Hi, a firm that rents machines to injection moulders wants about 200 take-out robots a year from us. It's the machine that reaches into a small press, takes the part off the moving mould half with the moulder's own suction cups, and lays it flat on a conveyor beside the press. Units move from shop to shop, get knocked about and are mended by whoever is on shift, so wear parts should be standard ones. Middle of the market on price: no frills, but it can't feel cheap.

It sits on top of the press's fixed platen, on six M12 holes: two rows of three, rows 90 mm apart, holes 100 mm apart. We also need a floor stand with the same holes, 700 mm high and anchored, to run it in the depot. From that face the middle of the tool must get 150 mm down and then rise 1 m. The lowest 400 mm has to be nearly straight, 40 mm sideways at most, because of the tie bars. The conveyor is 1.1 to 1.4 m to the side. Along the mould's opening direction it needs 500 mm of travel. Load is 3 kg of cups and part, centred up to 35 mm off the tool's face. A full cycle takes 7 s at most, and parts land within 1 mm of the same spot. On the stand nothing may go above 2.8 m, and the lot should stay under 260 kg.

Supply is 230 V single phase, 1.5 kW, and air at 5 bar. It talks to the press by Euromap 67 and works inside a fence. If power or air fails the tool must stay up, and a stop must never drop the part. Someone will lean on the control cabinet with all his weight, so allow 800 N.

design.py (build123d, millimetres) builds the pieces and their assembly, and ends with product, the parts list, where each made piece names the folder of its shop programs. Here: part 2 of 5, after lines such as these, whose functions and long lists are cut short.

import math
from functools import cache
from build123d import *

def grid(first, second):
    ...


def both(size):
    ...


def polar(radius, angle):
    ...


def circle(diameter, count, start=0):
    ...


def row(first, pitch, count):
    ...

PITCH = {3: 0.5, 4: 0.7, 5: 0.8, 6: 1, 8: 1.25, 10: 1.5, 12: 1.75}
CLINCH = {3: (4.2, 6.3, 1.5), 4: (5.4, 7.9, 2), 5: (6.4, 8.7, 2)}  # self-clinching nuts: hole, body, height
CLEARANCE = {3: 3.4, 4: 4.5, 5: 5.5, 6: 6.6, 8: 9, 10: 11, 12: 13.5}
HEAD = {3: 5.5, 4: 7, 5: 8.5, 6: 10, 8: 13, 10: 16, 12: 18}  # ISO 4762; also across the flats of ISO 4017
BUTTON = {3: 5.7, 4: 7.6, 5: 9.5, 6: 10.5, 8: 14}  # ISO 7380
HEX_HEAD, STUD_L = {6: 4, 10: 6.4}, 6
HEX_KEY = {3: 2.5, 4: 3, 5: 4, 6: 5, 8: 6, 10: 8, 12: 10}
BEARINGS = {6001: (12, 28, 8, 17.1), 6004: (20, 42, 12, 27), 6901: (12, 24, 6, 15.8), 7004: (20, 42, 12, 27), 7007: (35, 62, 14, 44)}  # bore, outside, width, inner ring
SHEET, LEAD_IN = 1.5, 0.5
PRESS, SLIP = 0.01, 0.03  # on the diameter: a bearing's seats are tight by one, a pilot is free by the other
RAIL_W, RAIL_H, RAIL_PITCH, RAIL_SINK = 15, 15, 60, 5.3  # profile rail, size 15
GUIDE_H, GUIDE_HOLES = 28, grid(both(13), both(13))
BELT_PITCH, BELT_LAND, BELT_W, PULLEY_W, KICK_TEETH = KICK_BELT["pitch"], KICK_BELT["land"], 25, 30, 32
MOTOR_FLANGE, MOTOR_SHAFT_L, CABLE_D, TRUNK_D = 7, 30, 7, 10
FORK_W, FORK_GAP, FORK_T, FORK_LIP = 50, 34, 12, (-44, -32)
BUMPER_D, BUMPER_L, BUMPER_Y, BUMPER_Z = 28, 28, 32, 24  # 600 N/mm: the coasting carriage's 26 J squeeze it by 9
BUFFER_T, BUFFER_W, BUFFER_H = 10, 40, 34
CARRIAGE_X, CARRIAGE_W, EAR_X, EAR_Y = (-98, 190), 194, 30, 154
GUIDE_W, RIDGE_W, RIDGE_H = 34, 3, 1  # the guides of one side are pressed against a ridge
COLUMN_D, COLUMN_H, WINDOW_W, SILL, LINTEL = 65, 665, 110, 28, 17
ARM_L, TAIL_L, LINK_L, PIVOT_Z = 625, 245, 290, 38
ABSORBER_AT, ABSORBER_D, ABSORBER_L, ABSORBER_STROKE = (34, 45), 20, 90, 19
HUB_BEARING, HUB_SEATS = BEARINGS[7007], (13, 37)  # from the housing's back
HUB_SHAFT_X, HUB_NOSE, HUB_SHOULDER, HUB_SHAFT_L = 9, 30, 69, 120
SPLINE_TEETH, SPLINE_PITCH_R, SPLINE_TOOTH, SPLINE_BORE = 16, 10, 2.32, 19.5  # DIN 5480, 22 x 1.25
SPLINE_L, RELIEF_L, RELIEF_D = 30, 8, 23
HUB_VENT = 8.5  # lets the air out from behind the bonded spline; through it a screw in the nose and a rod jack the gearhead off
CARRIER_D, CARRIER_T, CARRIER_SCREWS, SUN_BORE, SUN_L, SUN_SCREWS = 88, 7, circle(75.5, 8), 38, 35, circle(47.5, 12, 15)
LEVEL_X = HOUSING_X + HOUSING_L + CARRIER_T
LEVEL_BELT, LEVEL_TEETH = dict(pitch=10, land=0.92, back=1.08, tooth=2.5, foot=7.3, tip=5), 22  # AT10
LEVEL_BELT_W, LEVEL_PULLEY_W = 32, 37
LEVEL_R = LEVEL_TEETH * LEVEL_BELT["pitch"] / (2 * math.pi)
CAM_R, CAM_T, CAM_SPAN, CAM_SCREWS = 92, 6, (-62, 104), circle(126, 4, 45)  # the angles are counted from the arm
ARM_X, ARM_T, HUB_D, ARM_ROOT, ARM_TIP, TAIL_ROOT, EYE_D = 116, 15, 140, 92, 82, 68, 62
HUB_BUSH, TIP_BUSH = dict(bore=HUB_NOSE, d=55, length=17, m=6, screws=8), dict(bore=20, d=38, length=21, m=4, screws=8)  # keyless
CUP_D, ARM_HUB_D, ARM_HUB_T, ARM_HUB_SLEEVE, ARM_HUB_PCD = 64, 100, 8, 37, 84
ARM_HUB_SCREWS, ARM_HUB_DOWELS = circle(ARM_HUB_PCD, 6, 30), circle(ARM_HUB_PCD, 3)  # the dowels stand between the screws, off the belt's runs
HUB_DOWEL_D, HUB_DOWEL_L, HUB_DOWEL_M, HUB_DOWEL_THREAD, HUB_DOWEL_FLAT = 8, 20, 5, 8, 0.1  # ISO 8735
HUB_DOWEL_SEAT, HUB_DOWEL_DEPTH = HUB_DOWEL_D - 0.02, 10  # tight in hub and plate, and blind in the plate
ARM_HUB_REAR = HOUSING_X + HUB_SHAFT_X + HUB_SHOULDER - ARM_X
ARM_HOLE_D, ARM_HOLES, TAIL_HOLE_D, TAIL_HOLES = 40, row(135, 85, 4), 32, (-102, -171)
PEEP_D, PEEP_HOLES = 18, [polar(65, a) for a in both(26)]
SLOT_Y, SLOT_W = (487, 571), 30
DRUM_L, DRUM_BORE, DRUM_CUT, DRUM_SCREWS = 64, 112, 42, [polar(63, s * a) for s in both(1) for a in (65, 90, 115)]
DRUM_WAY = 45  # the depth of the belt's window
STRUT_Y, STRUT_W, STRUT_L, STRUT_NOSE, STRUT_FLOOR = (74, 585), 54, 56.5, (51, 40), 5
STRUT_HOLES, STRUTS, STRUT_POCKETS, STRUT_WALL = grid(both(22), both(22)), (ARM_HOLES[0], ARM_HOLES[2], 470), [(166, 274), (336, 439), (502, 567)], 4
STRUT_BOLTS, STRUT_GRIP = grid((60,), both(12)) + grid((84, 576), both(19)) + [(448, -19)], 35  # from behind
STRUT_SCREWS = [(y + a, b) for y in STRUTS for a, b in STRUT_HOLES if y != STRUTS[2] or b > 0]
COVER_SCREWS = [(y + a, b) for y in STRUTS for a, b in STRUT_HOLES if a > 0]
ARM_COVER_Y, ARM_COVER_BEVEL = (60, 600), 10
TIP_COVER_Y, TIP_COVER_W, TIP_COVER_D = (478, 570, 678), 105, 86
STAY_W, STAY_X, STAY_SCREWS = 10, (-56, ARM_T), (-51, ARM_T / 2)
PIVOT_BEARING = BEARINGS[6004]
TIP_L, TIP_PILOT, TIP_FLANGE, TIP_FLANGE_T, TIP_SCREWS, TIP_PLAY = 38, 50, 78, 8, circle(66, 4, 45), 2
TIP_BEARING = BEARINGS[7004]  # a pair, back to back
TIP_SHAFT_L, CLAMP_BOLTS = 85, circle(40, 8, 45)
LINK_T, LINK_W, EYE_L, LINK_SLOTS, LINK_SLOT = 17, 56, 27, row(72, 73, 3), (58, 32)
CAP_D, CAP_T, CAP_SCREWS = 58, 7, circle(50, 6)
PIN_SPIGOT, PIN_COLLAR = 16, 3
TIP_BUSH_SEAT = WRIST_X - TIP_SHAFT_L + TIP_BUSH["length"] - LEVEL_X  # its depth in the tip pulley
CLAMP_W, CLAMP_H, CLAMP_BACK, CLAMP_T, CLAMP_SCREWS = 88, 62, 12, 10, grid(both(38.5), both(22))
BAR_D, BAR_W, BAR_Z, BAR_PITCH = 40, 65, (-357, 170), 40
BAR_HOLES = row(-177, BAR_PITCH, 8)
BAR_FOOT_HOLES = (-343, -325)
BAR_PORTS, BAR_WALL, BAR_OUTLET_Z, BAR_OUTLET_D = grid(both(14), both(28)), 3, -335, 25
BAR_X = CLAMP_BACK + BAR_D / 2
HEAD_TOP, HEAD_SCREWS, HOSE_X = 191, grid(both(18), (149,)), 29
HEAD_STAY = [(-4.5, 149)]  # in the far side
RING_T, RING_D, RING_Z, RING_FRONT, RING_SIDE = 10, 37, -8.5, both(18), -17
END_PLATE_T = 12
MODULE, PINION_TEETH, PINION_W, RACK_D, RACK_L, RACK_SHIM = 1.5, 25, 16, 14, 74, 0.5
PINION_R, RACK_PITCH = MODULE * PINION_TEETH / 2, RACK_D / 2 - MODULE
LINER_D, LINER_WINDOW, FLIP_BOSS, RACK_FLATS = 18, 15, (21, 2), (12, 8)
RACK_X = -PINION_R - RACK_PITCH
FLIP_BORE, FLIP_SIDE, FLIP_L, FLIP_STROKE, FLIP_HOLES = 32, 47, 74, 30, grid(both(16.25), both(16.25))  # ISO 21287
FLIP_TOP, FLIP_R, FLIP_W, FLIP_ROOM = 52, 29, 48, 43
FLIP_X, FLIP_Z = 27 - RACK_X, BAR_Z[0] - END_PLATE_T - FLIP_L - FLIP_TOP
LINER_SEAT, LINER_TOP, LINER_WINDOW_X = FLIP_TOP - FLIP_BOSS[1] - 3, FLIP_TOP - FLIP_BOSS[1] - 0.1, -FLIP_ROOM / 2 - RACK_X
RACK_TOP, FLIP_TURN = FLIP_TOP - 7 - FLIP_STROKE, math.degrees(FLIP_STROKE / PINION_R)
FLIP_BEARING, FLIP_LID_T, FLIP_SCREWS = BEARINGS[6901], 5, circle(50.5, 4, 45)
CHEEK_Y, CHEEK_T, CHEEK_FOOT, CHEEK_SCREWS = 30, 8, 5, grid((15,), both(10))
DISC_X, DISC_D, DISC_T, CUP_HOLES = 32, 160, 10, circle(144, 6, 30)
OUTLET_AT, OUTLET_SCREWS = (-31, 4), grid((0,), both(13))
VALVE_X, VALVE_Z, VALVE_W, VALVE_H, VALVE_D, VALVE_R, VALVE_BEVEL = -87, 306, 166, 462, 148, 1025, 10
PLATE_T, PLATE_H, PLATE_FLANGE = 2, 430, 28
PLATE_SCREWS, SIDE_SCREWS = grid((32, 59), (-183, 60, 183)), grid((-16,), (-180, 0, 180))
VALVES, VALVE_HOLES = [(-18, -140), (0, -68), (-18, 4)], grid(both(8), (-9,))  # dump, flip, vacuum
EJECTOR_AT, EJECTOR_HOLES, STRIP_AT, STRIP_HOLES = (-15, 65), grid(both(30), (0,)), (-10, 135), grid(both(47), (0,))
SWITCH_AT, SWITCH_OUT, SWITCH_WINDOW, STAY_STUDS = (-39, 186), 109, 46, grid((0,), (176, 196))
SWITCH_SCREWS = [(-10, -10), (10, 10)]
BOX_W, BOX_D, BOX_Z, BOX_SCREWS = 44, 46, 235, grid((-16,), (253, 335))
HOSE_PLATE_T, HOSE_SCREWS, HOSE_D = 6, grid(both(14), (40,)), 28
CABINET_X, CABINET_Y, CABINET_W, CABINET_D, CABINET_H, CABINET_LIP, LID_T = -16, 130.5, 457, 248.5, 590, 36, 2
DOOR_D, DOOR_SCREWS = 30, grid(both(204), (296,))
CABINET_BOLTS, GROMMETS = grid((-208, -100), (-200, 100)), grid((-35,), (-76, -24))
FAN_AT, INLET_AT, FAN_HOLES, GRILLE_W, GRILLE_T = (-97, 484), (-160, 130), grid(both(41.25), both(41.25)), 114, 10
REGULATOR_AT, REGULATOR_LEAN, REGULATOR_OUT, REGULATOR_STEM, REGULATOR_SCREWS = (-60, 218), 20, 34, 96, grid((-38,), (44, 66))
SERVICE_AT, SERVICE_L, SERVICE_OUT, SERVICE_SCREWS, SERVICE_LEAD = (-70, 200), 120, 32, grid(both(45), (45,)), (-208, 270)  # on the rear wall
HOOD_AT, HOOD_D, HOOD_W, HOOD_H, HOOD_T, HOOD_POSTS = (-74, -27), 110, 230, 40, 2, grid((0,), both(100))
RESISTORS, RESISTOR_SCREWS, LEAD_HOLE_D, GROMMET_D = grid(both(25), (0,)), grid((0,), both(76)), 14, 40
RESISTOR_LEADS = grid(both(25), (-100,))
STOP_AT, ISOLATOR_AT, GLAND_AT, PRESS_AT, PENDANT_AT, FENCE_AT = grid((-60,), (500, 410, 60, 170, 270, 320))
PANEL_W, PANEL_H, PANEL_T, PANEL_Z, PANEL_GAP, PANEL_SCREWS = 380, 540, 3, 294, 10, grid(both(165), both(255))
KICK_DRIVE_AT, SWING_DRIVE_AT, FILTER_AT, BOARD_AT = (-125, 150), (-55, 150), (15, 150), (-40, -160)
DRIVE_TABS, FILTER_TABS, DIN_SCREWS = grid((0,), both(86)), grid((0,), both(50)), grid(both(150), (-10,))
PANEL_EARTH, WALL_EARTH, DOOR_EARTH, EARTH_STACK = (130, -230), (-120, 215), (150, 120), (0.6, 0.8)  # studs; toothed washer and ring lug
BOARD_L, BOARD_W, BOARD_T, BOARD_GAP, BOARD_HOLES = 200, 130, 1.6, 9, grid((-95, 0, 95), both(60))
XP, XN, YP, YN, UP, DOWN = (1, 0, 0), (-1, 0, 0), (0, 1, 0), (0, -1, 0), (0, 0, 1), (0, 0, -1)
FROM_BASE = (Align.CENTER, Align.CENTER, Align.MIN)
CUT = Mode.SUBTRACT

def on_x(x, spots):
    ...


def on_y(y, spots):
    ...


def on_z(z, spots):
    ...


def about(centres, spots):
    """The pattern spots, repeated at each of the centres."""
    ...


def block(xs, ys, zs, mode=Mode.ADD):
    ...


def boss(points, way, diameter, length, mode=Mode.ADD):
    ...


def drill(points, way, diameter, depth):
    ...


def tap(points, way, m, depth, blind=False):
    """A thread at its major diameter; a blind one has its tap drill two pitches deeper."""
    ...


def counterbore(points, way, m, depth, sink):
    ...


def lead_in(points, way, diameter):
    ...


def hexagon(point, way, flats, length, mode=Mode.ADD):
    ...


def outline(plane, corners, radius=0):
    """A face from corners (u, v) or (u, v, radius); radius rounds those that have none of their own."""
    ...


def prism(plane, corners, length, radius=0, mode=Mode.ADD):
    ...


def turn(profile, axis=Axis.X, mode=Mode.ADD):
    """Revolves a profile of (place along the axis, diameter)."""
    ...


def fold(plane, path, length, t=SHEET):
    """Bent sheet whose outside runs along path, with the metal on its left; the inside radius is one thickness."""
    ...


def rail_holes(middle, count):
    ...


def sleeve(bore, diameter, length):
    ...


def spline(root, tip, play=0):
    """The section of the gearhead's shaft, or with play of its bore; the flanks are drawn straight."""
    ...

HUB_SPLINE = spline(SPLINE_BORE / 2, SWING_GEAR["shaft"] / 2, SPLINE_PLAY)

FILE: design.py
def make_hub_shaft():
    """The gearhead's splined shaft is bonded in at the back; the M35 x 1.5 thread is for the KM7 nut, and the arm's hub stops on the shoulder."""
    c, seat, nose, end = LEAD_IN, HUB_BEARING[0] + PRESS, HUB_NOSE, SPLINE_L + RELIEF_L
    collar, thread = HUB_SEATS[0] - HUB_SHAFT_X, HUB_SEATS[1] + HUB_BEARING[2] - HUB_SHAFT_X
    with BuildPart() as shaft:
        turn([(0, SPLINE_BORE + 2 * c), (0, 41), (c, 42), (collar, 42), (collar, seat), (thread - 3, seat), (thread - 3, 35), (thread + 8, 35), (thread + 9, 33), (HUB_SHOULDER, 33), (HUB_SHOULDER, nose),
              (HUB_SHAFT_L - 1, nose), (HUB_SHAFT_L, nose - 2), (HUB_SHAFT_L, 0), (end, 0), (end, SPLINE_BORE), (c, SPLINE_BORE)])
        drill([(SPLINE_L, 0, 0)], XP, RELIEF_D, RELIEF_L)  # chip room for the broach
        prism(Plane.YZ, HUB_SPLINE, SPLINE_L, mode=CUT)
        tap([(HUB_SHAFT_L, 0, 0)], XN, 10, 16)
        drill([(HUB_SHAFT_L, 0, 0)], XN, HUB_VENT, HUB_SHAFT_L - end)
    return shaft.part


def make_pulley_carrier():
    c, rear, front = 0.3, HUB_BEARING[1] - SLIP, SUN_BORE - SLIP
    with BuildPart() as carrier:
        turn([(-2, 57), (-2, rear - 2 * c), (c - 2, rear), (0, rear), (0, CARRIER_D), (CARRIER_T, CARRIER_D), (CARRIER_T, front), (CARRIER_T + 2 - c, front),
              (CARRIER_T + 2, front - 2 * c), (CARRIER_T + 2, 34), (0, 34), (0, 57)])
        counterbore(on_x(CARRIER_T, CARRIER_SCREWS), XN, 4, CARRIER_T, 4.2)
        counterbore(on_x(0, SUN_SCREWS), XP, 4, CARRIER_T, 4.2)
    return carrier.part


# Arm and link


def make_arm_plate():
    pilot, reamed, drilled = HUB_DOWEL_D - 0.2, HUB_DOWEL_DEPTH + 0.5, HUB_DOWEL_DEPTH + 1
    with BuildPart() as plate:
        with BuildSketch(Plane.YZ) as face:
            Circle(HUB_D / 2)
            for end, root, tip in ((ARM_L, ARM_ROOT, ARM_TIP), (-TAIL_L, TAIL_ROOT, EYE_D)):
                add(outline(Plane.XY, [(0, -root / 2), (end, -tip / 2), (end, tip / 2), (0, root / 2)]))
                with Locations((end, 0)):
                    Circle(tip / 2)
            fillet(face.vertices().filter_by(lambda v: abs(v.X) < HUB_D / 2), 8)
            with Locations((sum(SLOT_Y) / 2, 0)):
                SlotOverall(SLOT_Y[1] - SLOT_Y[0], SLOT_W, mode=CUT)
            with Locations((ARM_L, 0)):
                SlotCenterToCenter(2 * TIP_PLAY, TIP_PILOT + 0.1, mode=CUT)
        extrude(amount=ARM_T)
        for mouth, way, diameter in (((0, 0, 0), XP, CUP_D), ((ARM_T, -TAIL_L, 0), XN, PIN_SPIGOT)):
            drill([mouth], way, diameter, ARM_T)
            lead_in([mouth], way, diameter)
        for spots, diameter in ((grid(ARM_HOLES, (0,)), ARM_HOLE_D), (grid(TAIL_HOLES, (0,)), TAIL_HOLE_D), (PEEP_HOLES, PEEP_D)):
            drill(on_x(0, spots), XP, diameter, ARM_T)
        counterbore(on_x(ARM_T, DRUM_SCREWS), XN, 6, ARM_T, 6.5)
        counterbore(on_x(ARM_T, STRUT_SCREWS), XN, 5, ARM_T, 5.5)
        tap(on_x(0, ARM_HUB_SCREWS), XP, 6, 10, blind=True)
        drill(on_x(0, ARM_HUB_DOWELS), XP, HUB_DOWEL_SEAT, reamed)
        for mouth in on_x(0, ARM_HUB_DOWELS):
            turn([(0, 0), (0, pilot), (drilled, pilot), (drilled + 0.3 * pilot, 0)], Axis(mouth, XP), CUT)  # the reamer stops short of the drill's point
        tap(on_x(0, STRUT_BOLTS), XP, 5, 11.3, blind=True)
        tap(on_x(0, about([(ARM_L, 0)], TIP_SCREWS)), XP, 5, ARM_T)
        tap([(STAY_SCREWS[1], ARM_L, ARM_TIP / 2 + 0.1)], DOWN, 4, 10, blind=True)
        tap([(ARM_T / 2, SLOT_Y[1] - 2, 0)], YP, 6, 35)  # jack bolt
        drill([(ARM_T / 2, ARM_L, 0)], YP, CLEARANCE[6], ARM_TIP)  # the tap's way in
    return plate.part


def make_arm_hub():
    """Its sleeve centres the arm on the hub shaft and stops on the shoulder; its cup takes the keyless bush's pressure off the aluminium."""
    c, cup, bore, bush = 0.3, CUP_D - 2 * SLIP, HUB_NOSE + 0.02, HUB_BUSH["d"]
    rear, floor = ARM_HUB_REAR, ARM_T - HUB_BUSH["length"]
    with BuildPart() as hub:
        turn([(rear, bore + 2 * c), (rear, ARM_HUB_SLEEVE - 2 * c), (rear + c, ARM_HUB_SLEEVE), (-ARM_HUB_T, ARM_HUB_SLEEVE), (-ARM_HUB_T, ARM_HUB_D), (0, ARM_HUB_D), (0, cup),
              (ARM_T - c, cup), (ARM_T, cup - 2 * c), (ARM_T, bush + 2 * c), (ARM_T - c, bush), (floor, bush), (floor, bore), (rear + c, bore)])
        drill(on_x(0, ARM_HUB_SCREWS), XN, CLEARANCE[6], ARM_HUB_T)
        drill(on_x(-ARM_HUB_T, ARM_HUB_DOWELS), XP, HUB_DOWEL_SEAT, ARM_HUB_T)
        lead_in(on_x(-ARM_HUB_T, ARM_HUB_DOWELS), XP, HUB_DOWEL_SEAT)
    return hub.part


def make_drum():
    c = LEAD_IN
    with BuildPart() as drum:
        turn([(0, DRUM_BORE), (0, HUB_D), (c - DRUM_L, HUB_D), (-DRUM_L, HUB_D - 2 * c), (-DRUM_L, DRUM_BORE)])
        block((-DRUM_WAY, 0), (0, HUB_D), both(ARM_TIP / 2 - 3), CUT)  # the belt's way
        with Locations(*[Rot(a, 0, 0) for a in both(150)]):
            block((-DRUM_CUT, 0), (40, HUB_D), both(17), CUT)
        tap(on_x(0, DRUM_SCREWS), XN, 6, 15, blind=True)
        tap(on_x(-DRUM_L, CAM_SCREWS), XP, 3, 8, blind=True)
    return drum.part


def make_swing_cam():
    """Its lobe stands before the far switch while the arm is under 35 degrees, and before the near one from 103 on."""
    with BuildPart() as cam:
        with BuildSketch(Plane.YZ) as face:
            Circle(CAM_R)
            add(outline(Plane.XY, [(0, 0), *[polar(2 * CAM_R, a) for a in (CAM_SPAN[0], sum(CAM_SPAN) / 2, CAM_SPAN[1])]]), mode=Mode.INTERSECT)
            Circle(HUB_D / 2)
            Circle(DRUM_BORE / 2, mode=CUT)
            fillet(face.vertices().filter_by(lambda v: min(abs(math.degrees(math.atan2(v.Y, v.X)) - a) for a in CAM_SPAN) < 1), 2)
        extrude(amount=CAM_T)
        drill(on_x(0, CAM_SCREWS), XP, CLEARANCE[3], CAM_T)
    return cam.part


def make_arm_strut():
    """A channel between the belt's runs, from the hub to the tip, which the arm plate closes to a box."""
    depth = STRUT_L - STRUT_FLOOR
    with BuildPart() as strut:
        block((-STRUT_L, 0), STRUT_Y, both(STRUT_W / 2))
        block((-STRUT_NOSE[1], 0), (STRUT_NOSE[0], STRUT_Y[0]), both(STRUT_W / 2))  # through the drum's window
        with BuildSketch(Plane.YZ):
            for start, end in STRUT_POCKETS:
                with Locations(((start + end) / 2, 0)):
                    RectangleRounded(end - start, STRUT_W - 2 * STRUT_WALL, 10)
            with Locations(*grid(STRUTS, (0,))):
                Circle(ARM_HOLE_D / 2)
        extrude(amount=-depth, mode=CUT)
        tap(on_x(0, STRUT_SCREWS), XN, 5, 13, blind=True)
        tap(on_x(-STRUT_L, COVER_SCREWS), XP, 5, 13, blind=True)
        counterbore(on_x(-STRUT_L, STRUT_BOLTS), XP, 5, STRUT_L, STRUT_L - STRUT_GRIP)
    return strut.part


def make_arm_cover():
    half, back, b = ARM_TIP / 2, -STRUT_L - SHEET, ARM_COVER_BEVEL
    along = Plane((0, ARM_COVER_Y[0], 0), UP, YP)
    with BuildPart() as cover:
        fold(along, [(-half, 0), (-half, back + b), (b - half, back), (half - b, back), (half, back + b), (half, 0)], ARM_COVER_Y[1] - ARM_COVER_Y[0])
        block((back, back + b + 5), (0, HUB_D / 2 + 1), both(half), CUT)
        drill(on_x(back, COVER_SCREWS), XP, CLEARANCE[5], SHEET)
    return cover.part


def make_tip_cover():
    """Its origin lies on its back, on the tip's axis."""
    tongue, start, end = (y - ARM_L for y in TIP_COVER_Y)
    half, r = TIP_COVER_W / 2, 2 * SHEET
    with BuildPart() as cover:
        fold(Plane((0, start, 0), UP, YP), [(-half, TIP_COVER_D - 12), (-half, 0), (half, 0), (half, TIP_COVER_D), (half - 16, TIP_COVER_D)], end - start - r - 1)
        fold(Plane.XY.offset(r + 1 - half), [(TIP_COVER_D - 12, end), (0, end), (0, 0)], 2 * (half - r - 1))
        prism(Plane.YZ, [(tongue, -30, 4), (start, -30), (start, 30), (tongue, 30, 4)], SHEET)
        drill(on_x(0, about([(-ARM_L, 0)], COVER_SCREWS[-2:])), XP, CLEARANCE[5], SHEET)
        drill([(x + STRUT_L + 2 * SHEET, 0, half) for x in STAY_SCREWS], DOWN, CLEARANCE[4], SHEET)
    return cover.part


def make_cover_stay():
    """Holds the tip cover's top off the arm plate's edge."""
    with BuildPart() as stay:
        block(STAY_X, both(STAY_W / 2), (0, STAY_W))
        tap([(STAY_SCREWS[0], 0, 0)], UP, 4, STAY_W)
        drill([(STAY_SCREWS[1], 0, 0)], UP, CLEARANCE[4], STAY_W)
    return stay.part


def make_tip_housing():
    c, seat, width, face = LEAD_IN, TIP_BEARING[1] - PRESS, TIP_BEARING[2], ARM_T + TIP_FLANGE_T
    with BuildPart() as housing:
        turn([(0, seat + 2 * c), (0, TIP_PILOT - 2 * c), (c, TIP_PILOT), (ARM_T, TIP_PILOT), (ARM_T, TIP_FLANGE), (face - c, TIP_FLANGE), (face, TIP_FLANGE - 2 * c), (face, 54),
              (TIP_L - c, 54), (TIP_L, 53), (TIP_L, seat + 2 * c), (TIP_L - c, seat), (TIP_L - width, seat), (TIP_L - width, 36), (width, 36), (width, seat), (c, seat)])
        with BuildSketch(Plane.YZ.offset(ARM_T)):
            with Locations(*TIP_SCREWS):
                SlotCenterToCenter(2 * TIP_PLAY, CLEARANCE[5])
        extrude(amount=TIP_FLANGE_T, mode=CUT)
    return housing.part


def make_tip_shaft():
    c, seat, pilot, end = LEAD_IN, TIP_BEARING[0] + PRESS, 20 - SLIP, -TIP_SHAFT_L
    with BuildPart() as shaft:
        turn([(3, 0), (3, pilot - 2 * c), (3 - c, pilot), (0, pilot), (0, 56), (-9, 56), (-9, 26), (-10, 26), (-10, seat), (end + c, seat), (end, seat - 2 * c), (end, 0)])
        tap(on_x(0, CLAMP_BOLTS), XN, 6, 9)
    return shaft.part


def make_tip_sleeve():
    """As long as the housing's land, so that the paired bearings have their own preload."""
    return sleeve(20.2, 25, TIP_L - 2 * TIP_BEARING[2])


def make_link():
    """Its origin lies on the low pivot; the two eyes face opposite ways, so they share pin and cap."""
    eyes = (((0, 0, 0), XP), ((LINK_T, LINK_L, 0), XN))
    with BuildPart() as link:
        with BuildSketch(Plane.YZ) as web:
            Rectangle(LINK_L, LINK_W, align=(Align.MIN, Align.CENTER))
            with Locations((0, 0), (LINK_L, 0)):
                Circle(EYE_D / 2)
            fillet(web.vertices().filter_by(lambda v: 0 < v.X < LINK_L and abs(v.Y) > 1), 12)
            with Locations(*grid(LINK_SLOTS, (0,))):
                SlotOverall(*LINK_SLOT, mode=CUT)
        extrude(amount=LINK_T)
        for eye, way in eyes:
            boss([eye], way, EYE_D, EYE_L)
            drill([eye], way, 36, EYE_L)
            drill([eye], way, PIVOT_BEARING[1] - PRESS, 2 * PIVOT_BEARING[2] + 1)
            lead_in([eye], way, PIVOT_BEARING[1] - PRESS)
            tap(on_x(eye[0], about([eye[1:]], CAP_SCREWS)), way, 3, 8, blind=True)
    return link.part


def make_link_cap():
    pilot = PIVOT_BEARING[1] - SLIP
    with BuildPart() as cap:
        turn([(-1, 36), (-1, pilot - 0.6), (-0.7, pilot), (0, pilot), (0, CAP_D), (CAP_T - 0.5, CAP_D), (CAP_T, CAP_D - 1), (CAP_T, 0), (4, 0), (4, 36)])
        counterbore(on_x(CAP_T, CAP_SCREWS), XN, 3, CAP_T, 3.2)
    return cap.part


def make_pivot_pin():
    c, spigot, seat, clip = LEAD_IN, PIN_SPIGOT - SLIP, PIVOT_BEARING[0] + PRESS, PIN_COLLAR + 2 * PIVOT_BEARING[2]
    with BuildPart() as pin:
        turn([(-14, 0), (-14, spigot - 2 * c), (c - 14, spigot), (0, spigot), (0, 26), (PIN_COLLAR, 26), (PIN_COLLAR, seat), (clip, seat), (clip, 19), (clip + 1.3, 19),
              (clip + 1.3, seat), (clip + 3, seat), (clip + 3 + c, seat - 2 * c), (clip + 3 + c, 0)])  # DIN 471 groove
        tap([(-14, 0, 0)], XP, 8, 16, blind=True)
    return pin.part


# Wrist


def make_wrist_clamp():
    front = CLAMP_BACK + BAR_D - 0.5  # the plate squeezes the bar
    with BuildPart() as clamp:
        block((0, front), both(CLAMP_W / 2), both(CLAMP_H / 2))
        block((CLAMP_BACK, front), both(BAR_W / 2 + 0.2), both(CLAMP_H / 2), CUT)
        drill([(0, 0, 0)], XP, 20, CLAMP_BACK)
        lead_in([(0, 0, 0)], XP, 20)
        counterbore(on_x(CLAMP_BACK, CLAMP_BOLTS), XN, 6, CLAMP_BACK, 6.5)
        tap(on_x(front, CLAMP_SCREWS), XN, 5, 13, blind=True)
    return clamp.part


def make_clamp_plate():
    w, h, tail, low = CLAMP_W / 2, CLAMP_H / 2, 30, BAR_HOLES[2] - 15
    with BuildPart() as plate:
        prism(Plane.YZ, [(-w, h), (-w, -h), (-tail, -h, 6), (-tail, low), (tail, low), (tail, -h, 6), (w, -h), (w, h)], CLAMP_T, 2)
        drill(on_x(0, CLAMP_SCREWS), XP, CLEARANCE[5], CLAMP_T)
        counterbore(on_x(CLAMP_T, grid((0,), BAR_HOLES[2:6])), XN, 6, CLAMP_T, 6.5)
    return plate.part


def bar_section():
    """The extrusion: fluted outside, a thick front wall for the threads, a screw port in each corner."""
    d, w = BAR_D / 2, BAR_W / 2
    with BuildSketch() as section:
        RectangleRounded(BAR_D, BAR_W, 1.5)
        with Locations(*grid((-9, 0, 9), both(w)), *grid((d,), both(14))):
            Circle(1.2, mode=CUT)
        half = [(BAR_WALL - d, 23), (-10, 23), (-10, w - 3.5), (10, w - 3.5), (10, 23), (d - 6, 23)]
        add(outline(Plane.XY, [(x, -y) for x, y in half] + half[::-1], 1.5), mode=CUT)
        with Locations(*BAR_PORTS):
            Circle(3.3 / 2, mode=CUT)
    return section.sketch


def make_wrist_bar():
    with BuildPart() as bar:
        extrude(Pos(0, 0, BAR_Z[0]) * bar_section(), BAR_Z[1] - BAR_Z[0], dir=UP)
        tap(on_z(BAR_Z[0], BAR_PORTS), UP, 4, 14)
        tap(on_x(BAR_D / 2, grid((0,), [*BAR_HOLES, *BAR_FOOT_HOLES])), XN, 6, 7)
        tap(on_y(-BAR_W / 2, grid((HEAD_STAY[0][0],), BAR_FOOT_HOLES)), YP, 3, 4)
        tap(on_x(BAR_D / 2, HEAD_SCREWS), XN, 4, 7)
        tap(on_y(BAR_W / 2, HEAD_STAY), YN, 3, 4)
        drill([(-BAR_D / 2, 0, BAR_OUTLET_Z)], XP, BAR_OUTLET_D, BAR_WALL)  # the tubes' way out
    return bar.part


def make_wrist_cap():
    """Its origin lies on its top, at the hose."""
    back, front, half, r = -HOSE_X, CLAMP_BACK + BAR_D + SHEET - HOSE_X, BAR_W / 2 + SHEET + 0.3, 2 * SHEET + 0.5
    with BuildPart() as cap:
        fold(Plane.XZ.offset(r - half), [(front, -49), (front, 0), (back, 0), (back, -20)], 2 * (half - r))
        fold(Plane.YZ.offset(back + r), [(half, -49), (half, 0), (-half, 0), (-half, -49)], front - back - 2 * r)
        for s in both(1):
            prism(Plane.XZ.offset(s * half), [(back, -49), (back + 16, -49), (back + r, -22), (back, -22)], -s * SHEET, mode=CUT)
        drill([(0, 0, 0)], DOWN, 25.4, SHEET)
        drill(on_x(front, about([(0, -HEAD_TOP)], HEAD_SCREWS)), XN, CLEARANCE[4], SHEET)
        drill(on_y(half, about([(BAR_X - HOSE_X, -HEAD_TOP)], HEAD_STAY)), YN, CLEARANCE[3], SHEET)
        drill(on_x(front, grid(RING_FRONT, (RING_Z,))), XN, CLEARANCE[3], SHEET)
        drill([(RING_SIDE, -half, RING_Z)], YP, CLEARANCE[3], 2 * half)
    return cap.part


def make_cap_ring():
    """Ties the cap's flaps together round the conduit's nut; its origin lies in its middle plane, on the hose."""
    back, front, half = SHEET + 0.5 - HOSE_X, CLAMP_BACK + BAR_D - HOSE_X, BAR_W / 2 + 0.3
    with BuildPart() as tie:
        prism(Plane.XY.offset(-RING_T / 2), [(back, -half), (front, -half), (front, half), (back, half)], RING_T, 2)
        drill([(0, 0, -RING_T / 2)], UP, RING_D, RING_T)
        tap(on_x(front, grid(RING_FRONT, (0,))), XN, 3, 6, blind=True)
        for s in both(1):
            tap([(RING_SIDE, s * half, 0)], (0, -s, 0), 3, 6, blind=True)
    return tie.part


def make_end_plate():
    """Its origin lies on its top, under the bar's middle."""
    with BuildPart() as plate:
        with BuildSketch():
            with Locations((-2, 0)):
                RectangleRounded(56, 72, 2)
        extrude(amount=-END_PLATE_T)
        drill(on_z(0, BAR_PORTS), DOWN, CLEARANCE[4], END_PLATE_T)
        counterbore(on_z(0, about([(FLIP_X + RACK_X - BAR_X, 0)], FLIP_HOLES)), DOWN, 5, END_PLATE_T, 7)
    return plate.part


def make_flip_housing():
    rear, half, r = RACK_X - FLIP_SIDE / 2, FLIP_W / 2, FLIP_R
    with BuildPart() as housing:
        prism(Plane.XZ.offset(-half), [(rear, FLIP_TOP), (rear, -16, 5), (rear + 10, -r, 5), (r, -r, r), (r, 22, 10), (2, FLIP_TOP)], FLIP_W)
        drill([(0, half, 0)], YN, FLIP_ROOM, half + PINION_W / 2 + 1)
        drill([(0, half, 0)], YN, FLIP_BEARING[1] - PRESS, half + PINION_W / 2 + 1 + FLIP_BEARING[2])
        drill([(0, half, 0)], YN, 20, FLIP_W)
        lead_in([(0, half, 0)], YN, FLIP_ROOM)
        drill([(RACK_X, 0, FLIP_TOP)], DOWN, LINER_D, FLIP_TOP + r)
        drill([(RACK_X, 0, FLIP_TOP)], DOWN, FLIP_BOSS[0], FLIP_TOP - LINER_SEAT)  # seats the liner's collar and centres the cylinder
        lead_in([(RACK_X, 0, FLIP_TOP)], DOWN, FLIP_BOSS[0])
        tap(on_z(FLIP_TOP, about([(RACK_X, 0)], FLIP_HOLES)), DOWN, 5, 14, blind=True)
        tap(on_y(half, FLIP_SCREWS), YN, 3, 8, blind=True)
        tap(on_y(-half, about([OUTLET_AT], OUTLET_SCREWS)), YP, 3, 8, blind=True)
    return housing.part


def make_rack_liner():
    """Pressed into the flip housing, with its collar under the cylinder's boss, and greased; the pinion reaches the rack by its window. Its origin lies level with the pinion's axis."""
    c, d, collar = 0.3, LINER_D + 0.04, LINER_SEAT
    with BuildPart() as liner:
        turn([(-FLIP_R, RACK_D), (-FLIP_R, d - 2 * c), (c - FLIP_R, d), (collar, d), (collar, FLIP_BOSS[0] - 1), (LINER_TOP, FLIP_BOSS[0] - 1), (LINER_TOP, RACK_D + 2 * c), (LINER_TOP - c, RACK_D)], Axis.Z)
        block((LINER_WINDOW_X, d), both(d), both(LINER_WINDOW), CUT)
    return liner.part


def make_flip_lid():
    c, pilot, seat, depth = 0.3, FLIP_ROOM - SLIP, FLIP_BEARING[1] - PRESS, PINION_W / 2 + 1 - FLIP_W / 2
    with BuildPart() as lid:
        turn([(FLIP_LID_T, 20), (FLIP_LID_T, 2 * FLIP_R), (0, 2 * FLIP_R), (0, pilot), (depth + c, pilot), (depth, pilot - 2 * c), (depth, seat + 2 * c), (depth + c, seat),
              (depth + FLIP_BEARING[2], seat), (depth + FLIP_BEARING[2], 20)], Axis.Y)
        counterbore(on_y(FLIP_LID_T, FLIP_SCREWS), YN, 3, FLIP_LID_T, 3.2)
    return lid.part

def tooth_gap():
    """The room between two involute teeth of the pinion, 20 degrees, about +x, with 0.1 of backlash."""
    base, root, tip = PINION_R * math.cos(math.radians(20)), PINION_R - 1.25 * MODULE, PINION_R + MODULE + 0.2
    involute = lambda r: math.tan(math.acos(base / r)) - math.acos(base / r)
    half = lambda r: math.degrees((math.pi * MODULE / 2 + 0.1) / (2 * PINION_R) + involute(r) - involute(PINION_R))
    flank = [polar(root, half(base) * 0.8)] + [polar(r, half(r)) for r in row(base, (tip - base) / 5, 6)]
    return [(x, -y) for x, y in flank] + flank[::-1]


def make_pinion():
    c, seat, end, w, hub = LEAD_IN, FLIP_BEARING[0] + PRESS, CHEEK_Y + CHEEK_T, PINION_W / 2, 12 - SLIP
    side = [(w, 2 * (PINION_R + MODULE)), (w, 15.5), (w + 1, 15.5), (w + 1, seat), (w + 8, seat), (w + 8, hub), (end - c, hub), (end, hub - 2 * c), (end, 0)]
    with BuildPart() as pinion:
        turn([(-y, d) for y, d in side[::-1]] + side, Axis.Y)
        extrude([outline(Plane.XZ.offset(-w).rotated((0, 360 * k / PINION_TEETH, 0)), tooth_gap()) for k in range(PINION_TEETH)], PINION_W, dir=YN, mode=CUT)
        drill(on_z(-6, grid((0,), both(CHEEK_Y + CHEEK_T / 2))), UP, 4, 12)
    return pinion.part


def make_rack():
    """Its origin lies on the shoulder; a shim between this and the cylinder's rod sets the tool plate square."""
    c, d, pitch, slope = LEAD_IN, RACK_D - 0.05, math.pi * MODULE, math.tan(math.radians(20))
    root, tip = RACK_PITCH - 1.25 * MODULE, RACK_D / 2 + 0.1
    width = lambda x: pitch / 4 + (x - RACK_PITCH) * slope
    with BuildPart() as rack:
        turn([(12, 0), (12, 6.6), (11.3, 8), (2.5, 8), (2.5, 6.2), (0, 6.2), (0, d), (c - RACK_L, d), (-RACK_L, d - 2 * c), (-RACK_L, 0)], Axis.Z)
        extrude([outline(Plane.XZ.offset(-d), [(root, z - width(root)), (tip, z - width(tip)), (tip, z + width(tip)), (root, z + width(root))])
                 for z in row(2 * pitch - RACK_TOP, -pitch, 15)], 2 * d, dir=YN, mode=CUT)
        for s in both(1):
            block(both(d), (s * RACK_FLATS[0] / 2, s * d), (-RACK_L, RACK_FLATS[1] - RACK_L), CUT)  # for a spanner
    return rack.part


def make_cheek():
    with BuildPart() as cheek:
        prism(Plane.XZ, [(0, -12), (DISC_X - CHEEK_FOOT, -18), (DISC_X, -18), (DISC_X, 18), (DISC_X - CHEEK_FOOT, 18), (0, 12)], -CHEEK_T)
        boss([(0, 0, 0)], YP, 24, CHEEK_T)
        block((DISC_X - CHEEK_FOOT, DISC_X), (0, 22), both(18))
        drill([(0, 0, 0)], YP, 12, CHEEK_T)
        drill([(0, CHEEK_T / 2, -15)], UP, 4, 30)
        drill(on_x(DISC_X, CHEEK_SCREWS), XN, CLEARANCE[4], CHEEK_FOOT)
    return cheek.part


DISC_SCREWS = [(s * (CHEEK_Y + y), z) for s in both(1) for y, z in CHEEK_SCREWS]


def make_tool_plate():
    with BuildPart() as disc:
        boss([(0, 0, 0)], XP, DISC_D, DISC_T)
        chamfer(disc.edges().filter_by(GeomType.CIRCLE), 1.5)
        tap(on_x(0, DISC_SCREWS), XP, 4, 6.2, blind=True)
        tap(on_x(0, CUP_HOLES), XP, 5, DISC_T)  # for suction cup stems
    return disc.part


# Valve cover, TIG welded and ground flush

HOSE_AT = (VALVE_X + VALVE_W / 2 - BOX_W / 2, -CARRIAGE_W / 2 - BOX_D / 2)
VALVE_STUDS, FIXING_STUDS = about(VALVES, VALVE_HOLES), about([EJECTOR_AT], EJECTOR_HOLES) + about([STRIP_AT], STRIP_HOLES)


def make_valve_plate():
    """Its studs are flush behind, where the lift chain runs."""
    half, top, t = VALVE_W / 2 - SHEET, COLUMN_H - VALVE_Z, PLATE_T
    with BuildPart() as plate:
        fold(Plane.XY.offset(-PLATE_H / 2), [(half, -PLATE_FLANGE), (half, 0), (-half, 0), (-half, -PLATE_FLANGE)], top + PLATE_H / 2, t)
        block((-half, VALVE_W / 2 - BOX_W + SHEET + 1), (-PLATE_FLANGE, 0), (PLATE_H / 2, top), CUT)
        drill(on_y(0, PLATE_SCREWS), YN, CLEARANCE[5], t)
        drill(on_y(0, VALVE_STUDS), YN, 3, t)
        drill(on_y(0, FIXING_STUDS + STAY_STUDS), YN, 4, t)
        drill(on_x(half, SIDE_SCREWS + BOX_SCREWS), XN, CLINCH[4][0], t)
        drill(on_x(-half, SIDE_SCREWS), XP, CLINCH[4][0], t)
    return plate.part


def make_switch_stay():
    """Its origin lies on the valve plate, behind the vacuum switch."""
    web = -SWITCH_AT[0] - 14
    with BuildPart() as stay:
        fold(Plane.XY.offset(-17), [(web + 24, 0), (web, 0), (web, PLATE_T + 2 - SWITCH_OUT), (-17, PLATE_T + 2 - SWITCH_OUT)], 34, 2)
        drill(on_y(0, about([(-SWITCH_AT[0], -SWITCH_AT[1])], STAY_STUDS)), YN, CLEARANCE[4], 2)
        drill(on_y(0, SWITCH_SCREWS), YN, CLEARANCE[3], SWITCH_OUT)
        drill([(0, 0, 0)], YN, 13, SWITCH_OUT)
    return stay.part


def make_valve_cover():
    half, top, b = VALVE_W / 2, VALVE_H / 2, VALVE_BEVEL
    with BuildPart() as cover:
        for inset, mode in ((0, Mode.ADD), (SHEET, CUT)):
            with BuildSketch(Plane.YZ) as section:
                with Locations((VALVE_R - VALVE_D, 0)):
                    Circle(VALVE_R - inset)
                Rectangle(2 * VALVE_D, VALVE_H - 2 * inset, align=(Align.MAX, Align.CENTER), mode=Mode.INTERSECT)
                fillet(section.vertices().filter_by(lambda v: -VALVE_D + 10 < v.X < -1), 2 * SHEET - inset)
            extrude(amount=half, both=True, mode=mode)
        prism(Plane.XZ, [(s * x, s * z) for s in both(1) for x, z in ((half, b + 3 - top), (half, top - b - 3), (half - b, top - 3), (half - b, top), (b - half, top), (b - half, top - 3))],
              VALVE_D, mode=Mode.INTERSECT)
        block((half - BOX_W - 2, half), (-PLATE_FLANGE - 4, 0), (0, top), CUT)
        outward = Vector(0, *polar(1, 180 - math.degrees(math.asin(SWITCH_AT[1] / VALVE_R))))
        with BuildSketch(Plane(Vector(SWITCH_AT[0] + 5, VALVE_R - VALVE_D) + outward * VALVE_R, XP, outward)):
            RectangleRounded(SWITCH_WINDOW, SWITCH_WINDOW, 2)
        extrude(amount=3 * SHEET, both=True, mode=CUT)
    return cover.part


def make_valve_side():
    """Its origin lies on its outside; turned over it is the other side."""
    knee, lip = VALVE_H / 2 - VALVE_BEVEL, VALVE_BEVEL - SHEET
    with BuildPart() as side:
        fold(Plane.XZ, [(-lip, -knee - lip), (0, -knee), (0, knee), (-lip, knee + lip)], VALVE_D)
        boss([(-2 * VALVE_BEVEL, VALVE_R - VALVE_D, 0)], XP, 2 * (VALVE_R - SHEET), 3 * VALVE_BEVEL, Mode.INTERSECT)
        for s in both(1):
            block(both(2 * VALVE_BEVEL), (-BOX_D - 4, 0), (s * (knee - 3), s * VALVE_H), CUT)
            prism(Plane.XZ.offset(VALVE_D - 29), [(x, s * (knee + z)) for x, z in ((0, 10), (-10, 0), (-20, 10), (-10, 20))], 29, mode=CUT)
        drill(on_x(0, SIDE_SCREWS), XN, CLEARANCE[4], SHEET)
    return side.part


def make_hose_box():
    """Its origin lies under the hose."""
    w, d = BOX_W / 2, BOX_D / 2
    with BuildPart() as box:
        fold(Plane.XY, [(-w, d), (-w, -d), (w, -d), (w, d)], COLUMN_H - VALVE_Z - BOX_Z)
        drill(on_x(w, about([(d, -BOX_Z)], BOX_SCREWS)), XN, CLEARANCE[4], SHEET)
    return box.part


def make_hose_plate():
    with BuildPart() as plate:
        prism(Plane.XY, [(-BOX_W / 2, -BOX_D / 2), (BOX_W / 2, -BOX_D / 2), (BOX_W / 2, 50), (-BOX_W / 2, 50)], HOSE_PLATE_T, 3)
        drill([(0, 0, 0)], UP, 25.4, HOSE_PLATE_T)
        drill(on_z(0, HOSE_SCREWS), UP, CLEARANCE[5], HOSE_PLATE_T)
    return plate.part


# Cabinet, TIG welded and ground flush

REGULATOR = Pos(REGULATOR_AT[0], -CABINET_W / 2, REGULATOR_AT[1]) * Rot(0, REGULATOR_LEAN, 0)
REGULATOR_NUTS = [tuple((REGULATOR * Pos(x, 0, z)).position) for x, z in REGULATOR_SCREWS]
ISOLATOR_HOLES, PRESS_HOLES = grid(both(18), both(18)), grid(both(21), both(46))
SERVICE_NUTS = [(SERVICE_AT[0] - x, SERVICE_AT[1] + z) for x, z in SERVICE_SCREWS]


def make_cabinet():
    half, rear = CABINET_W / 2, -CABINET_D
    with BuildPart() as shell:
        fold(Plane.XY.offset(LID_T), [(0, half - CABINET_LIP), (0, half), (rear, half), (rear, -half), (0, -half), (0, CABINET_LIP - half)], CABINET_H - 2 * LID_T)
        drill(on_x(0, DOOR_SCREWS), XN, CLINCH[5][0], SHEET)
        drill(on_x(rear, about([(0, PANEL_Z)], PANEL_SCREWS)), XP, 7.1, SHEET)
        drill(on_x(rear, SERVICE_NUTS), XP, CLINCH[5][0], SHEET)
        drill(on_x(rear, [SERVICE_LEAD]), XP, LEAD_HOLE_D, SHEET)
        drill(REGULATOR_NUTS, YP, CLINCH[5][0], SHEET)
        for y, way, at in ((-half, YP, FAN_AT), (half, YN, INLET_AT)):
            drill(on_y(y, [at]), way, 88, SHEET)
            drill(on_y(y, about([at], FAN_HOLES)), way, CLEARANCE[4], SHEET)
        for at, diameter in ((STOP_AT, 22.3), (ISOLATOR_AT, 10), (GLAND_AT, 20.2), (PENDANT_AT, 16.2), (FENCE_AT, 16.2), (WALL_EARTH, 5)):
            drill(on_y(half, [at]), YN, diameter, SHEET)
        drill(on_y(half, about([ISOLATOR_AT], ISOLATOR_HOLES) + about([PRESS_AT], PRESS_HOLES)), YN, CLEARANCE[4], SHEET)
        block((PRESS_AT[0] - 24, PRESS_AT[0] + 24), (half - SHEET, half), (PRESS_AT[1] - 37, PRESS_AT[1] + 37), CUT)
    return shell.part


def cabinet_lid():
    return outline(Plane.XY, [(-CABINET_D, -CABINET_W / 2), (-SHEET, -CABINET_W / 2), (-SHEET, CABINET_W / 2), (-CABINET_D, CABINET_W / 2)], 2 * SHEET)


def make_cabinet_floor():
    with BuildPart() as floor:
        extrude(cabinet_lid(), LID_T, dir=UP)
        drill(on_z(0, CABINET_BOLTS), UP, CLEARANCE[6], LID_T)
        drill(on_z(0, GROMMETS), UP, GROMMET_D, LID_T)
    return floor.part


def make_cabinet_roof():
    with BuildPart() as roof:
        extrude(cabinet_lid(), LID_T, dir=UP)
        drill(on_z(0, about([HOOD_AT], HOOD_POSTS + about(RESISTORS, RESISTOR_SCREWS))), UP, CLINCH[4][0], LID_T)
        drill(on_z(0, about([HOOD_AT], RESISTOR_LEADS)), UP, LEAD_HOLE_D, LID_T)
    return roof.part


def make_cabinet_door():
    half, top, r = CABINET_W / 2 + SHEET + 0.5, CABINET_H + SHEET + 0.5, 2 * SHEET + 0.5
    with BuildPart() as door:
        fold(Plane.XY.offset(LID_T), [(SHEET - DOOR_D, -half), (SHEET, -half), (SHEET, half), (SHEET - DOOR_D, half)], top - r - LID_T)
        fold(Plane.XZ.offset(r - half), [(SHEET, top - 20), (SHEET, top), (SHEET - DOOR_D, top)], 2 * (half - r))
        drill(on_x(0, DOOR_SCREWS), XP, CLEARANCE[5], SHEET)
        drill(on_x(0, [DOOR_EARTH]), XP, 5, SHEET)
    return door.part


def make_resistor_hood():
    """Its origin lies under its top."""
    d, w, low, r = HOOD_D / 2, HOOD_W / 2, 3 - HOOD_H, 2 * HOOD_T + 0.5
    with BuildPart() as hood:
        fold(Plane.XZ.offset(r - w), [(d, low), (d, HOOD_T), (-d, HOOD_T), (-d, low)], 2 * (w - r), HOOD_T)
        fold(Plane.YZ.offset(r - d), [(w, low), (w, HOOD_T), (-w, HOOD_T), (-w, low)], 2 * (d - r), HOOD_T)
        with BuildSketch():
            with GridLocations(1, 14, 1, 12):
                SlotOverall(70, 5)  # vents
        extrude(amount=HOOD_T, mode=CUT)
        drill(on_z(0, HOOD_POSTS), UP, CLEARANCE[4], HOOD_T)
    return hood.part


PANEL_NUTS = about([KICK_DRIVE_AT, SWING_DRIVE_AT], DRIVE_TABS) + about([FILTER_AT], FILTER_TABS) + DIN_SCREWS


def make_mounting_panel():
    with BuildPart() as panel:
        with BuildSketch(Plane.YZ):
            RectangleRounded(PANEL_W, PANEL_H, 5)
        extrude(amount=-PANEL_T)
        drill(on_x(0, PANEL_SCREWS), XN, CLEARANCE[5], PANEL_T)
        drill(on_x(0, PANEL_NUTS), XN, CLINCH[4][0], PANEL_T)
        drill(on_x(0, about([BOARD_AT], BOARD_HOLES)), XN, CLINCH[3][0], PANEL_T)
        drill(on_x(0, [PANEL_EARTH]), XN, 5, PANEL_T)
    return panel.part


def make_control_board():
    with BuildPart() as board:
        Box(BOARD_L, BOARD_W, BOARD_T, align=FROM_BASE)
        drill(on_z(0, BOARD_HOLES), UP, 3.2, BOARD_T)
    return board.part


# Fasteners and bearings; the label is the name that they are ordered by


def labelled(builder, label):
    part = builder.part
    part.label = label
    return part


@cache
def cap_screw(m, length):
    with BuildPart() as screw:
        turn([(-length, 0), (-length, m - PITCH[m]), (PITCH[m] / 2 - length, m), (0, m), (0, HEAD[m]), (0.9 * m, HEAD[m]), (m, HEAD[m] - m / 5), (m, 0)], Axis.Z)
        hexagon((0, 0, m), DOWN, HEX_KEY[m], 0.55 * m, CUT)
    return labelled(screw, f"ISO4762 M{m}x{length}")


@cache
def button_screw(m, length):
    d, h = BUTTON[m], 0.55 * m
    with BuildPart() as screw:
        turn([(-length, 0), (-length, m), (0, m), (0, d), (0.2 * h, d), (0.7 * h, 0.8 * d), (h, 0.55 * d), (h, 0)], Axis.Z)
        hexagon((0, 0, h), DOWN, 0.6 * m, 0.7 * h, CUT)
    return labelled(screw, f"ISO7380 M{m}x{length}")


def hex_bolt(m, length):
    with BuildPart() as bolt:
        hexagon((0, 0, 0), UP, HEAD[m], HEX_HEAD[m])
        boss([(0, 0, 0)], DOWN, m, length)
    return labelled(bolt, f"ISO4017 M{m}x{length}")


def nut(label, m, flats, height):
    with BuildPart() as part:
        hexagon((0, 0, 0), UP, flats, height)
        drill([(0, 0, 0)], UP, m, height)
    return labelled(part, label)


def ring(label, bore, diameter, height):
    with BuildPart() as part:
        turn([(0, bore), (0, diameter), (height, diameter), (height, bore)], Axis.Z)
    return labelled(part, label)


def inner_ring(bearing):
    return ring(f"BEARING {bearing}", BEARINGS[bearing][0], BEARINGS[bearing][3], BEARINGS[bearing][2])


def outer_ring(bearing):
    """With its balls and seals, which lie back from the faces."""
    _, outside, width, race = BEARINGS[bearing]
    bore, seal = race + 0.1, outside - (outside - race) / 2
    with BuildPart() as part:
        turn([(0, outside), (width, outside), (width, seal), (width - 0.3, seal), (width - 0.3, bore), (0.3, bore), (0.3, seal), (0, seal)], Axis.Z)
    return labelled(part, f"BEARING {bearing}")


def dowel(d, length):
    with BuildPart() as pin:
        Cylinder(d / 2, length, align=FROM_BASE)
        chamfer(pin.edges().filter_by(GeomType.CIRCLE), d / 10)
    return labelled(pin, f"ISO2338 {d}x{length}")


def make_arm_hub_dowel():
    """For a blind hole: its flat lets the air out, and it is pulled by its thread."""
    with BuildPart() as pin:
        add(dowel(HUB_DOWEL_D, HUB_DOWEL_L))
        block((HUB_DOWEL_D / 2 - HUB_DOWEL_FLAT, HUB_DOWEL_D), both(HUB_DOWEL_D), (0, HUB_DOWEL_L), CUT)
        tap([(0, 0, HUB_DOWEL_L)], DOWN, HUB_DOWEL_M, HUB_DOWEL_THREAD, blind=True)
    return pin.part


def nylon_nut(m, flats, height, crown):
    with BuildPart() as part:
        hexagon((0, 0, 0), UP, flats, height)
        boss([(0, 0, 0)], UP, flats - 0.5, crown)
        drill([(0, 0, 0)], UP, m, crown)
    return labelled(part, f"ISO10511 M{m}")


def clinch_nut(m):
    hole, body, height = CLINCH[m]
    with BuildPart() as part:
        turn([(-0.9, m), (-0.9, hole), (0, hole), (0, body), (height, body), (height, m)], Axis.Z)
    return labelled(part, f"CLINCH M{m}")


def clinch_stud(m, length):
    with BuildPart() as stud:
        Cylinder(m / 2, length, align=FROM_BASE)
    return labelled(stud, f"STUD M{m}x{length}")


def standoff(m, length):
    with BuildPart() as part:
        hexagon((0, 0, 0), UP, 2 * m - 1, length)
        boss([(0, 0, 0)], DOWN, m, STUD_L)
        drill([(0, 0, length)], DOWN, m, STUD_L + 2)
    return part.part


def make_circlip():
    with BuildPart() as clip:
        with BuildSketch():
            with Locations((0, 0.5)):
                Circle(11.6)
            with Locations(*grid(both(3.8), (-11,))):
                Circle(2.4)
                Circle(1, mode=CUT)
            Circle(19 / 2, mode=CUT)
            Rectangle(3.6, 15, align=(Align.CENTER, Align.MAX), mode=CUT)
        extrude(amount=1.2)
    return clip.part


def make_shoulder_screw():
    with BuildPart() as screw:
        turn([(9, 0), (9, 18), (0, 18), (0, 11.97), (-FORK_W, 11.97), (-FORK_W, 10), (-FORK_W - 16, 10), (-FORK_W - 16, 0)], Axis.Z)
        hexagon((0, 0, 9), DOWN, 6, 5, CUT)
    return screw.part


def make_shaft_nut():
    with BuildPart() as part:
        turn([(0, 35), (0, 44), (2, 52), (8, 52), (8, 35)], Axis.Z)
        with PolarLocations(26, 4):
            Box(4, 5, 16, mode=CUT)
    return part.part


def make_keyless_bush(size):
    bore, d, length, m = size["bore"], size["d"], size["length"], size["m"]
    heads = on_z(length, circle((d + bore) / 2, size["screws"]))
    with BuildPart() as bush:
        turn([(0, bore), (0, d), (length, d), (length, bore)], Axis.Z)
        boss(heads, UP, HEAD[m], m)
        for x, y, z in heads:
            hexagon((x, y, z + m), DOWN, HEX_KEY[m], 0.55 * m, CUT)
    return bush.part


def make_bumper():
    with BuildPart() as bumper:
        turn([(-BUFFER_T, 0), (-BUFFER_T, 6), (0, 6), (0, BUMPER_D), (0.9 * BUMPER_L, BUMPER_D), (BUMPER_L, 0.85 * BUMPER_D), (BUMPER_L, 0)], Axis.Z)
    return bumper.part


def make_absorber():
    """Its origin lies where the slide stops; the plunger's cap then stands 1 above the body's top."""
    floor = -25 - ABSORBER_STROKE
    with BuildPart() as body:
        turn([(-ABSORBER_L, 0), (-ABSORBER_L, ABSORBER_D), (-7, ABSORBER_D), (-7, 6.06), (floor, 6.06), (floor, 0)], Axis.Z)
    return body.part


def make_plunger():
    top = ABSORBER_STROKE
    with BuildPart() as plunger:
        turn([(-24, 0), (-24, 6), (top - 6, 6), (top - 6, 17), (top - 1, 17), (top, 15), (top, 0)], Axis.Z)
    return plunger.part


# Guides and drives, bought


def rail_section(play):
    w, waist = RAIL_W / 2 + play, 5.5 + play
    half = [(w, 0), (w, 6.8), (waist, 8.7), (waist, 10.2), (w, 12), (w, RAIL_H + play - 0.7), (w - 0.7, RAIL_H + play)]
    return half + [(-y, z) for y, z in half[::-1]]


def make_rail(length, holes):
    spots = on_z(RAIL_H, grid(rail_holes(0, holes), (0,)))
    with BuildPart() as rail:
        prism(Plane.YZ.offset(-length / 2), rail_section(0), length)
        drill(spots, DOWN, CLEARANCE[4], RAIL_H)
        drill(spots, DOWN, 7.5, RAIL_SINK)
    return rail.part


@cache
def make_guide():
    with BuildPart() as guide:
        block(both(19.7), both(GUIDE_W / 2), (4.3, GUIDE_H))
        block(both(30.7), both(16.5), (4.3, GUIDE_H - 1.2))  # end caps and wipers
        prism(Plane.YZ.offset(-31), rail_section(0.05), 62, mode=CUT)
        tap(on_z(GUIDE_H, GUIDE_HOLES), DOWN, 4, 5)
    return guide.part


def motor_section(size):
    """The square frame, fluted at the corners for the flange's screws."""
    with BuildSketch() as section:
        RectangleRounded(size["frame"], size["frame"], 3)
        with Locations(*circle(size["bolts"] + 14, 4, 45)):
            RectangleRounded(HEAD[size["m"]] + 12, HEAD[size["m"]] + 12, 4, mode=CUT)
    return section.sketch


def make_motor(size):
    """Its origin lies on the flange; the leads leave a box on its +y side."""
    frame, length, half = size["frame"], size["length"], size["frame"] / 2
    with BuildPart() as motor:
        extrude(motor_section(size), length, dir=DOWN)
        with BuildSketch():
            RectangleRounded(frame, frame, 4)
        extrude(amount=-MOTOR_FLANGE)
        boss([(0, 0, 0)], UP, size["pilot"] - SLIP, 3)
        block(both(10), (half, half + 12), (4 - length, 26 - length))
        drill([(0, 0, 3)], DOWN, size["shaft"] + 0.06, length + 3)
        drill([(0, 0, -15)], DOWN, half + 1, length - 30)
        drill(on_z(0, circle(size["bolts"], 4, 45)), DOWN, CLEARANCE[size["m"]], MOTOR_FLANGE)
    return motor.part


def make_rotor(size):
    d, core, length = size["shaft"], size["frame"] / 2, size["length"]
    with BuildPart() as rotor:
        turn([(MOTOR_SHAFT_L, 0), (MOTOR_SHAFT_L, d), (-15.1, d), (-15.1, core), (15.1 - length, core), (15.1 - length, d), (1 - length, d), (1 - length, 0)], Axis.Z)
        block((0, d / 2 + 0.4 * size["key"]), both(size["key"] / 2), (8, MOTOR_SHAFT_L - 2))  # key
    return rotor.part


def make_encoder(size):
    half = size["frame"] / 2
    with BuildPart() as encoder:
        extrude(motor_section(size), size["cap"], dir=DOWN)
        chamfer(encoder.faces().sort_by(Axis.Z)[0].edges(), 2)
        block(both(9), (half, half + 10), (-20, -4))
    return encoder.part


def make_gearhead(size):
    """Its origin lies on the output flange: ring gear housing, neck and motor flange."""
    frame, length, m = size["frame"], size["length"], size["m"]
    with BuildPart() as case:
        for z, width, depth in ((0, frame, 0.65 * length), (12 - length, size["motor"]["frame"], 12)):
            with BuildSketch(Plane.XY.offset(z)):
                RectangleRounded(width, width, 5)
            extrude(amount=-depth)
        boss([(0, 0, 0)], DOWN, size["body"], length)
        boss([(0, 0, 0)], UP, size["pilot"], 4)
        drill([(0, 0, 4)], DOWN, size["shaft"] + 6.06, 24)
        drill([(0, 0, -20)], DOWN, 0.7 * frame, 39.6)
        drill([(0, 0, -length)], UP, 12.06, length - 20)
        drill([(0, 0, -length)], UP, 0.7 * frame, 35.1)
        drill([(0, 0, -length)], UP, size["motor"]["pilot"], 4)
        tap(on_z(0, circle(size["bolts"], 4, 45)), DOWN, m, 15)
        tap(on_z(-length, circle(size["motor"]["bolts"], 4, 45)), UP, m, 12)
    return case.part


def make_sun(size):
    """The gearhead's input, with the keyed hub that takes the motor's shaft."""
    start, hub, bore = 5 - size["length"], size["motor"]["shaft"] + 14, size["motor"]["shaft"] + 0.02
    with BuildPart() as sun:
        turn([(start, bore), (start, hub), (start + 30, hub), (start + 30, 12), (-60, 12), (-60, 0), (start + 25, 0), (start + 25, bore)], Axis.Z)
        block((0, bore / 2 + 0.46 * size["motor"]["key"]), both(size["motor"]["key"] / 2), (start, start + 25), CUT)
    return sun.part


def make_gear_output(size):
    """Planet carrier and shaft, with a DIN 6885 key on +x or else splined."""
    d, carrier, neck, shoulder, key = size["shaft"], 0.7 * size["frame"] - 1, size["shaft"] + 6, size["shoulder"], size["key"]
    with BuildPart() as output:
        turn([(-59.5, 0), (-59.5, carrier), (-20.1, carrier), (-20.1, neck), (shoulder, neck), (shoulder, 0)], Axis.Z)
        if key:
            boss([(0, 0, shoulder)], UP, d, size["reach"] - shoulder)
            block((0, d / 2 + 0.4 * key), both(key / 2), (shoulder + 4, size["reach"] - 4))
        else:
            prism(Plane.XY.offset(shoulder), spline(SPLINE_BORE / 2 - 0.15, d / 2 - 0.15), size["reach"] - shoulder)
        tap([(0, 0, size["reach"])], DOWN, 5, 14)
    return output.part


def pulley(teeth, bore, key=0):
    """HTD 5M, with a DIN 6885 keyway on +x if it has a key."""
    tip = teeth * BELT_PITCH / math.pi - 2 * BELT_LAND
    with BuildPart() as wheel:
        Cylinder(tip / 2, PULLEY_W, align=FROM_BASE)
        drill(on_z(0, circle(tip - 1.2, teeth)), UP, 3.1, PULLEY_W)
        boss([(0, 0, 0), (0, 0, PULLEY_W - 1.5)], UP, round(tip) + 5, 1.5)
        drill([(0, 0, 0)], UP, bore, PULLEY_W)
        if key:
            block((0, bore / 2 + 0.47 * key), both(key / 2), (0, PULLEY_W), CUT)
    return wheel.part


def make_idler():
    with BuildPart() as idler:
        add(pulley(KICK_TEETH, 24))
        drill([(0, 0, 0), (0, 0, PULLEY_W - 8)], UP, BEARINGS[6001][1] - PRESS, 8)
    return idler.part


def level_pulley(length):
    """AT10, without bore and flanges."""
    tip = LEVEL_R - LEVEL_BELT["land"]
    flank = [(tip - LEVEL_BELT["tooth"], LEVEL_BELT["tip"] / 2 + 0.1), (tip, LEVEL_BELT["foot"] / 2 + 0.1)]
    with BuildPart() as wheel:
        Cylinder(tip, length, align=FROM_BASE)
        extrude([outline(Plane.XY.rotated((0, 0, 360 * k / LEVEL_TEETH)), [(r, -w) for r, w in flank] + flank[::-1]) for k in range(LEVEL_TEETH)], length, dir=UP, mode=CUT)
    return wheel.part


def make_fixed_pulley():
    with BuildPart() as wheel:
        add(level_pulley(SUN_L))
        drill([(0, 0, 0)], UP, SUN_BORE, SUN_L)
        tap(on_z(0, SUN_SCREWS), UP, 4, 12)
    return wheel.part


def make_tip_pulley():
    """Its hub lies on the tip bearing's inner ring."""
    with BuildPart() as wheel:
        add(level_pulley(LEVEL_PULLEY_W))
        boss([(0, 0, 0), (0, 0, LEVEL_PULLEY_W - 1.5)], UP, round(2 * LEVEL_R) + 3, 1.5)
        boss([(0, 0, 0)], UP, 26, ARM_X - LEVEL_X)
        drill([(0, 0, 0)], UP, TIP_BUSH["bore"] + 0.03, ARM_X - LEVEL_X)
        drill([(0, 0, 0)], UP, TIP_BUSH["d"], TIP_BUSH_SEAT)
    return wheel.part


def make_belt(form, width, radius, span, first):
    """Round two equal pulleys, the second at x = span; first is the first tooth clear of the pulley."""
    land, foot, tip = radius - form["land"], form["foot"] / 2, form["tip"] / 2
    places = row(first, form["pitch"], int((span - 2 * first) / form["pitch"]) + 1)
    run = [(x + a, land - depth) for x in places for a, depth in ((-foot, 0), (-tip, form["tooth"]), (tip, form["tooth"]), (foot, 0))]
    with BuildPart() as belt:
        with BuildSketch():
            with Locations((span / 2, 0)):
                SlotCenterToCenter(span, 2 * (radius + form["back"]))
            with Locations((0, 0), (span, 0)):
                Circle(land, mode=CUT)
            upper = [(0, land), *run, (span, land)]
            add(outline(Plane.XY, [(x, -y) for x, y in upper] + upper[::-1]), mode=CUT)
        extrude(amount=width / 2, both=True)
    return belt.part
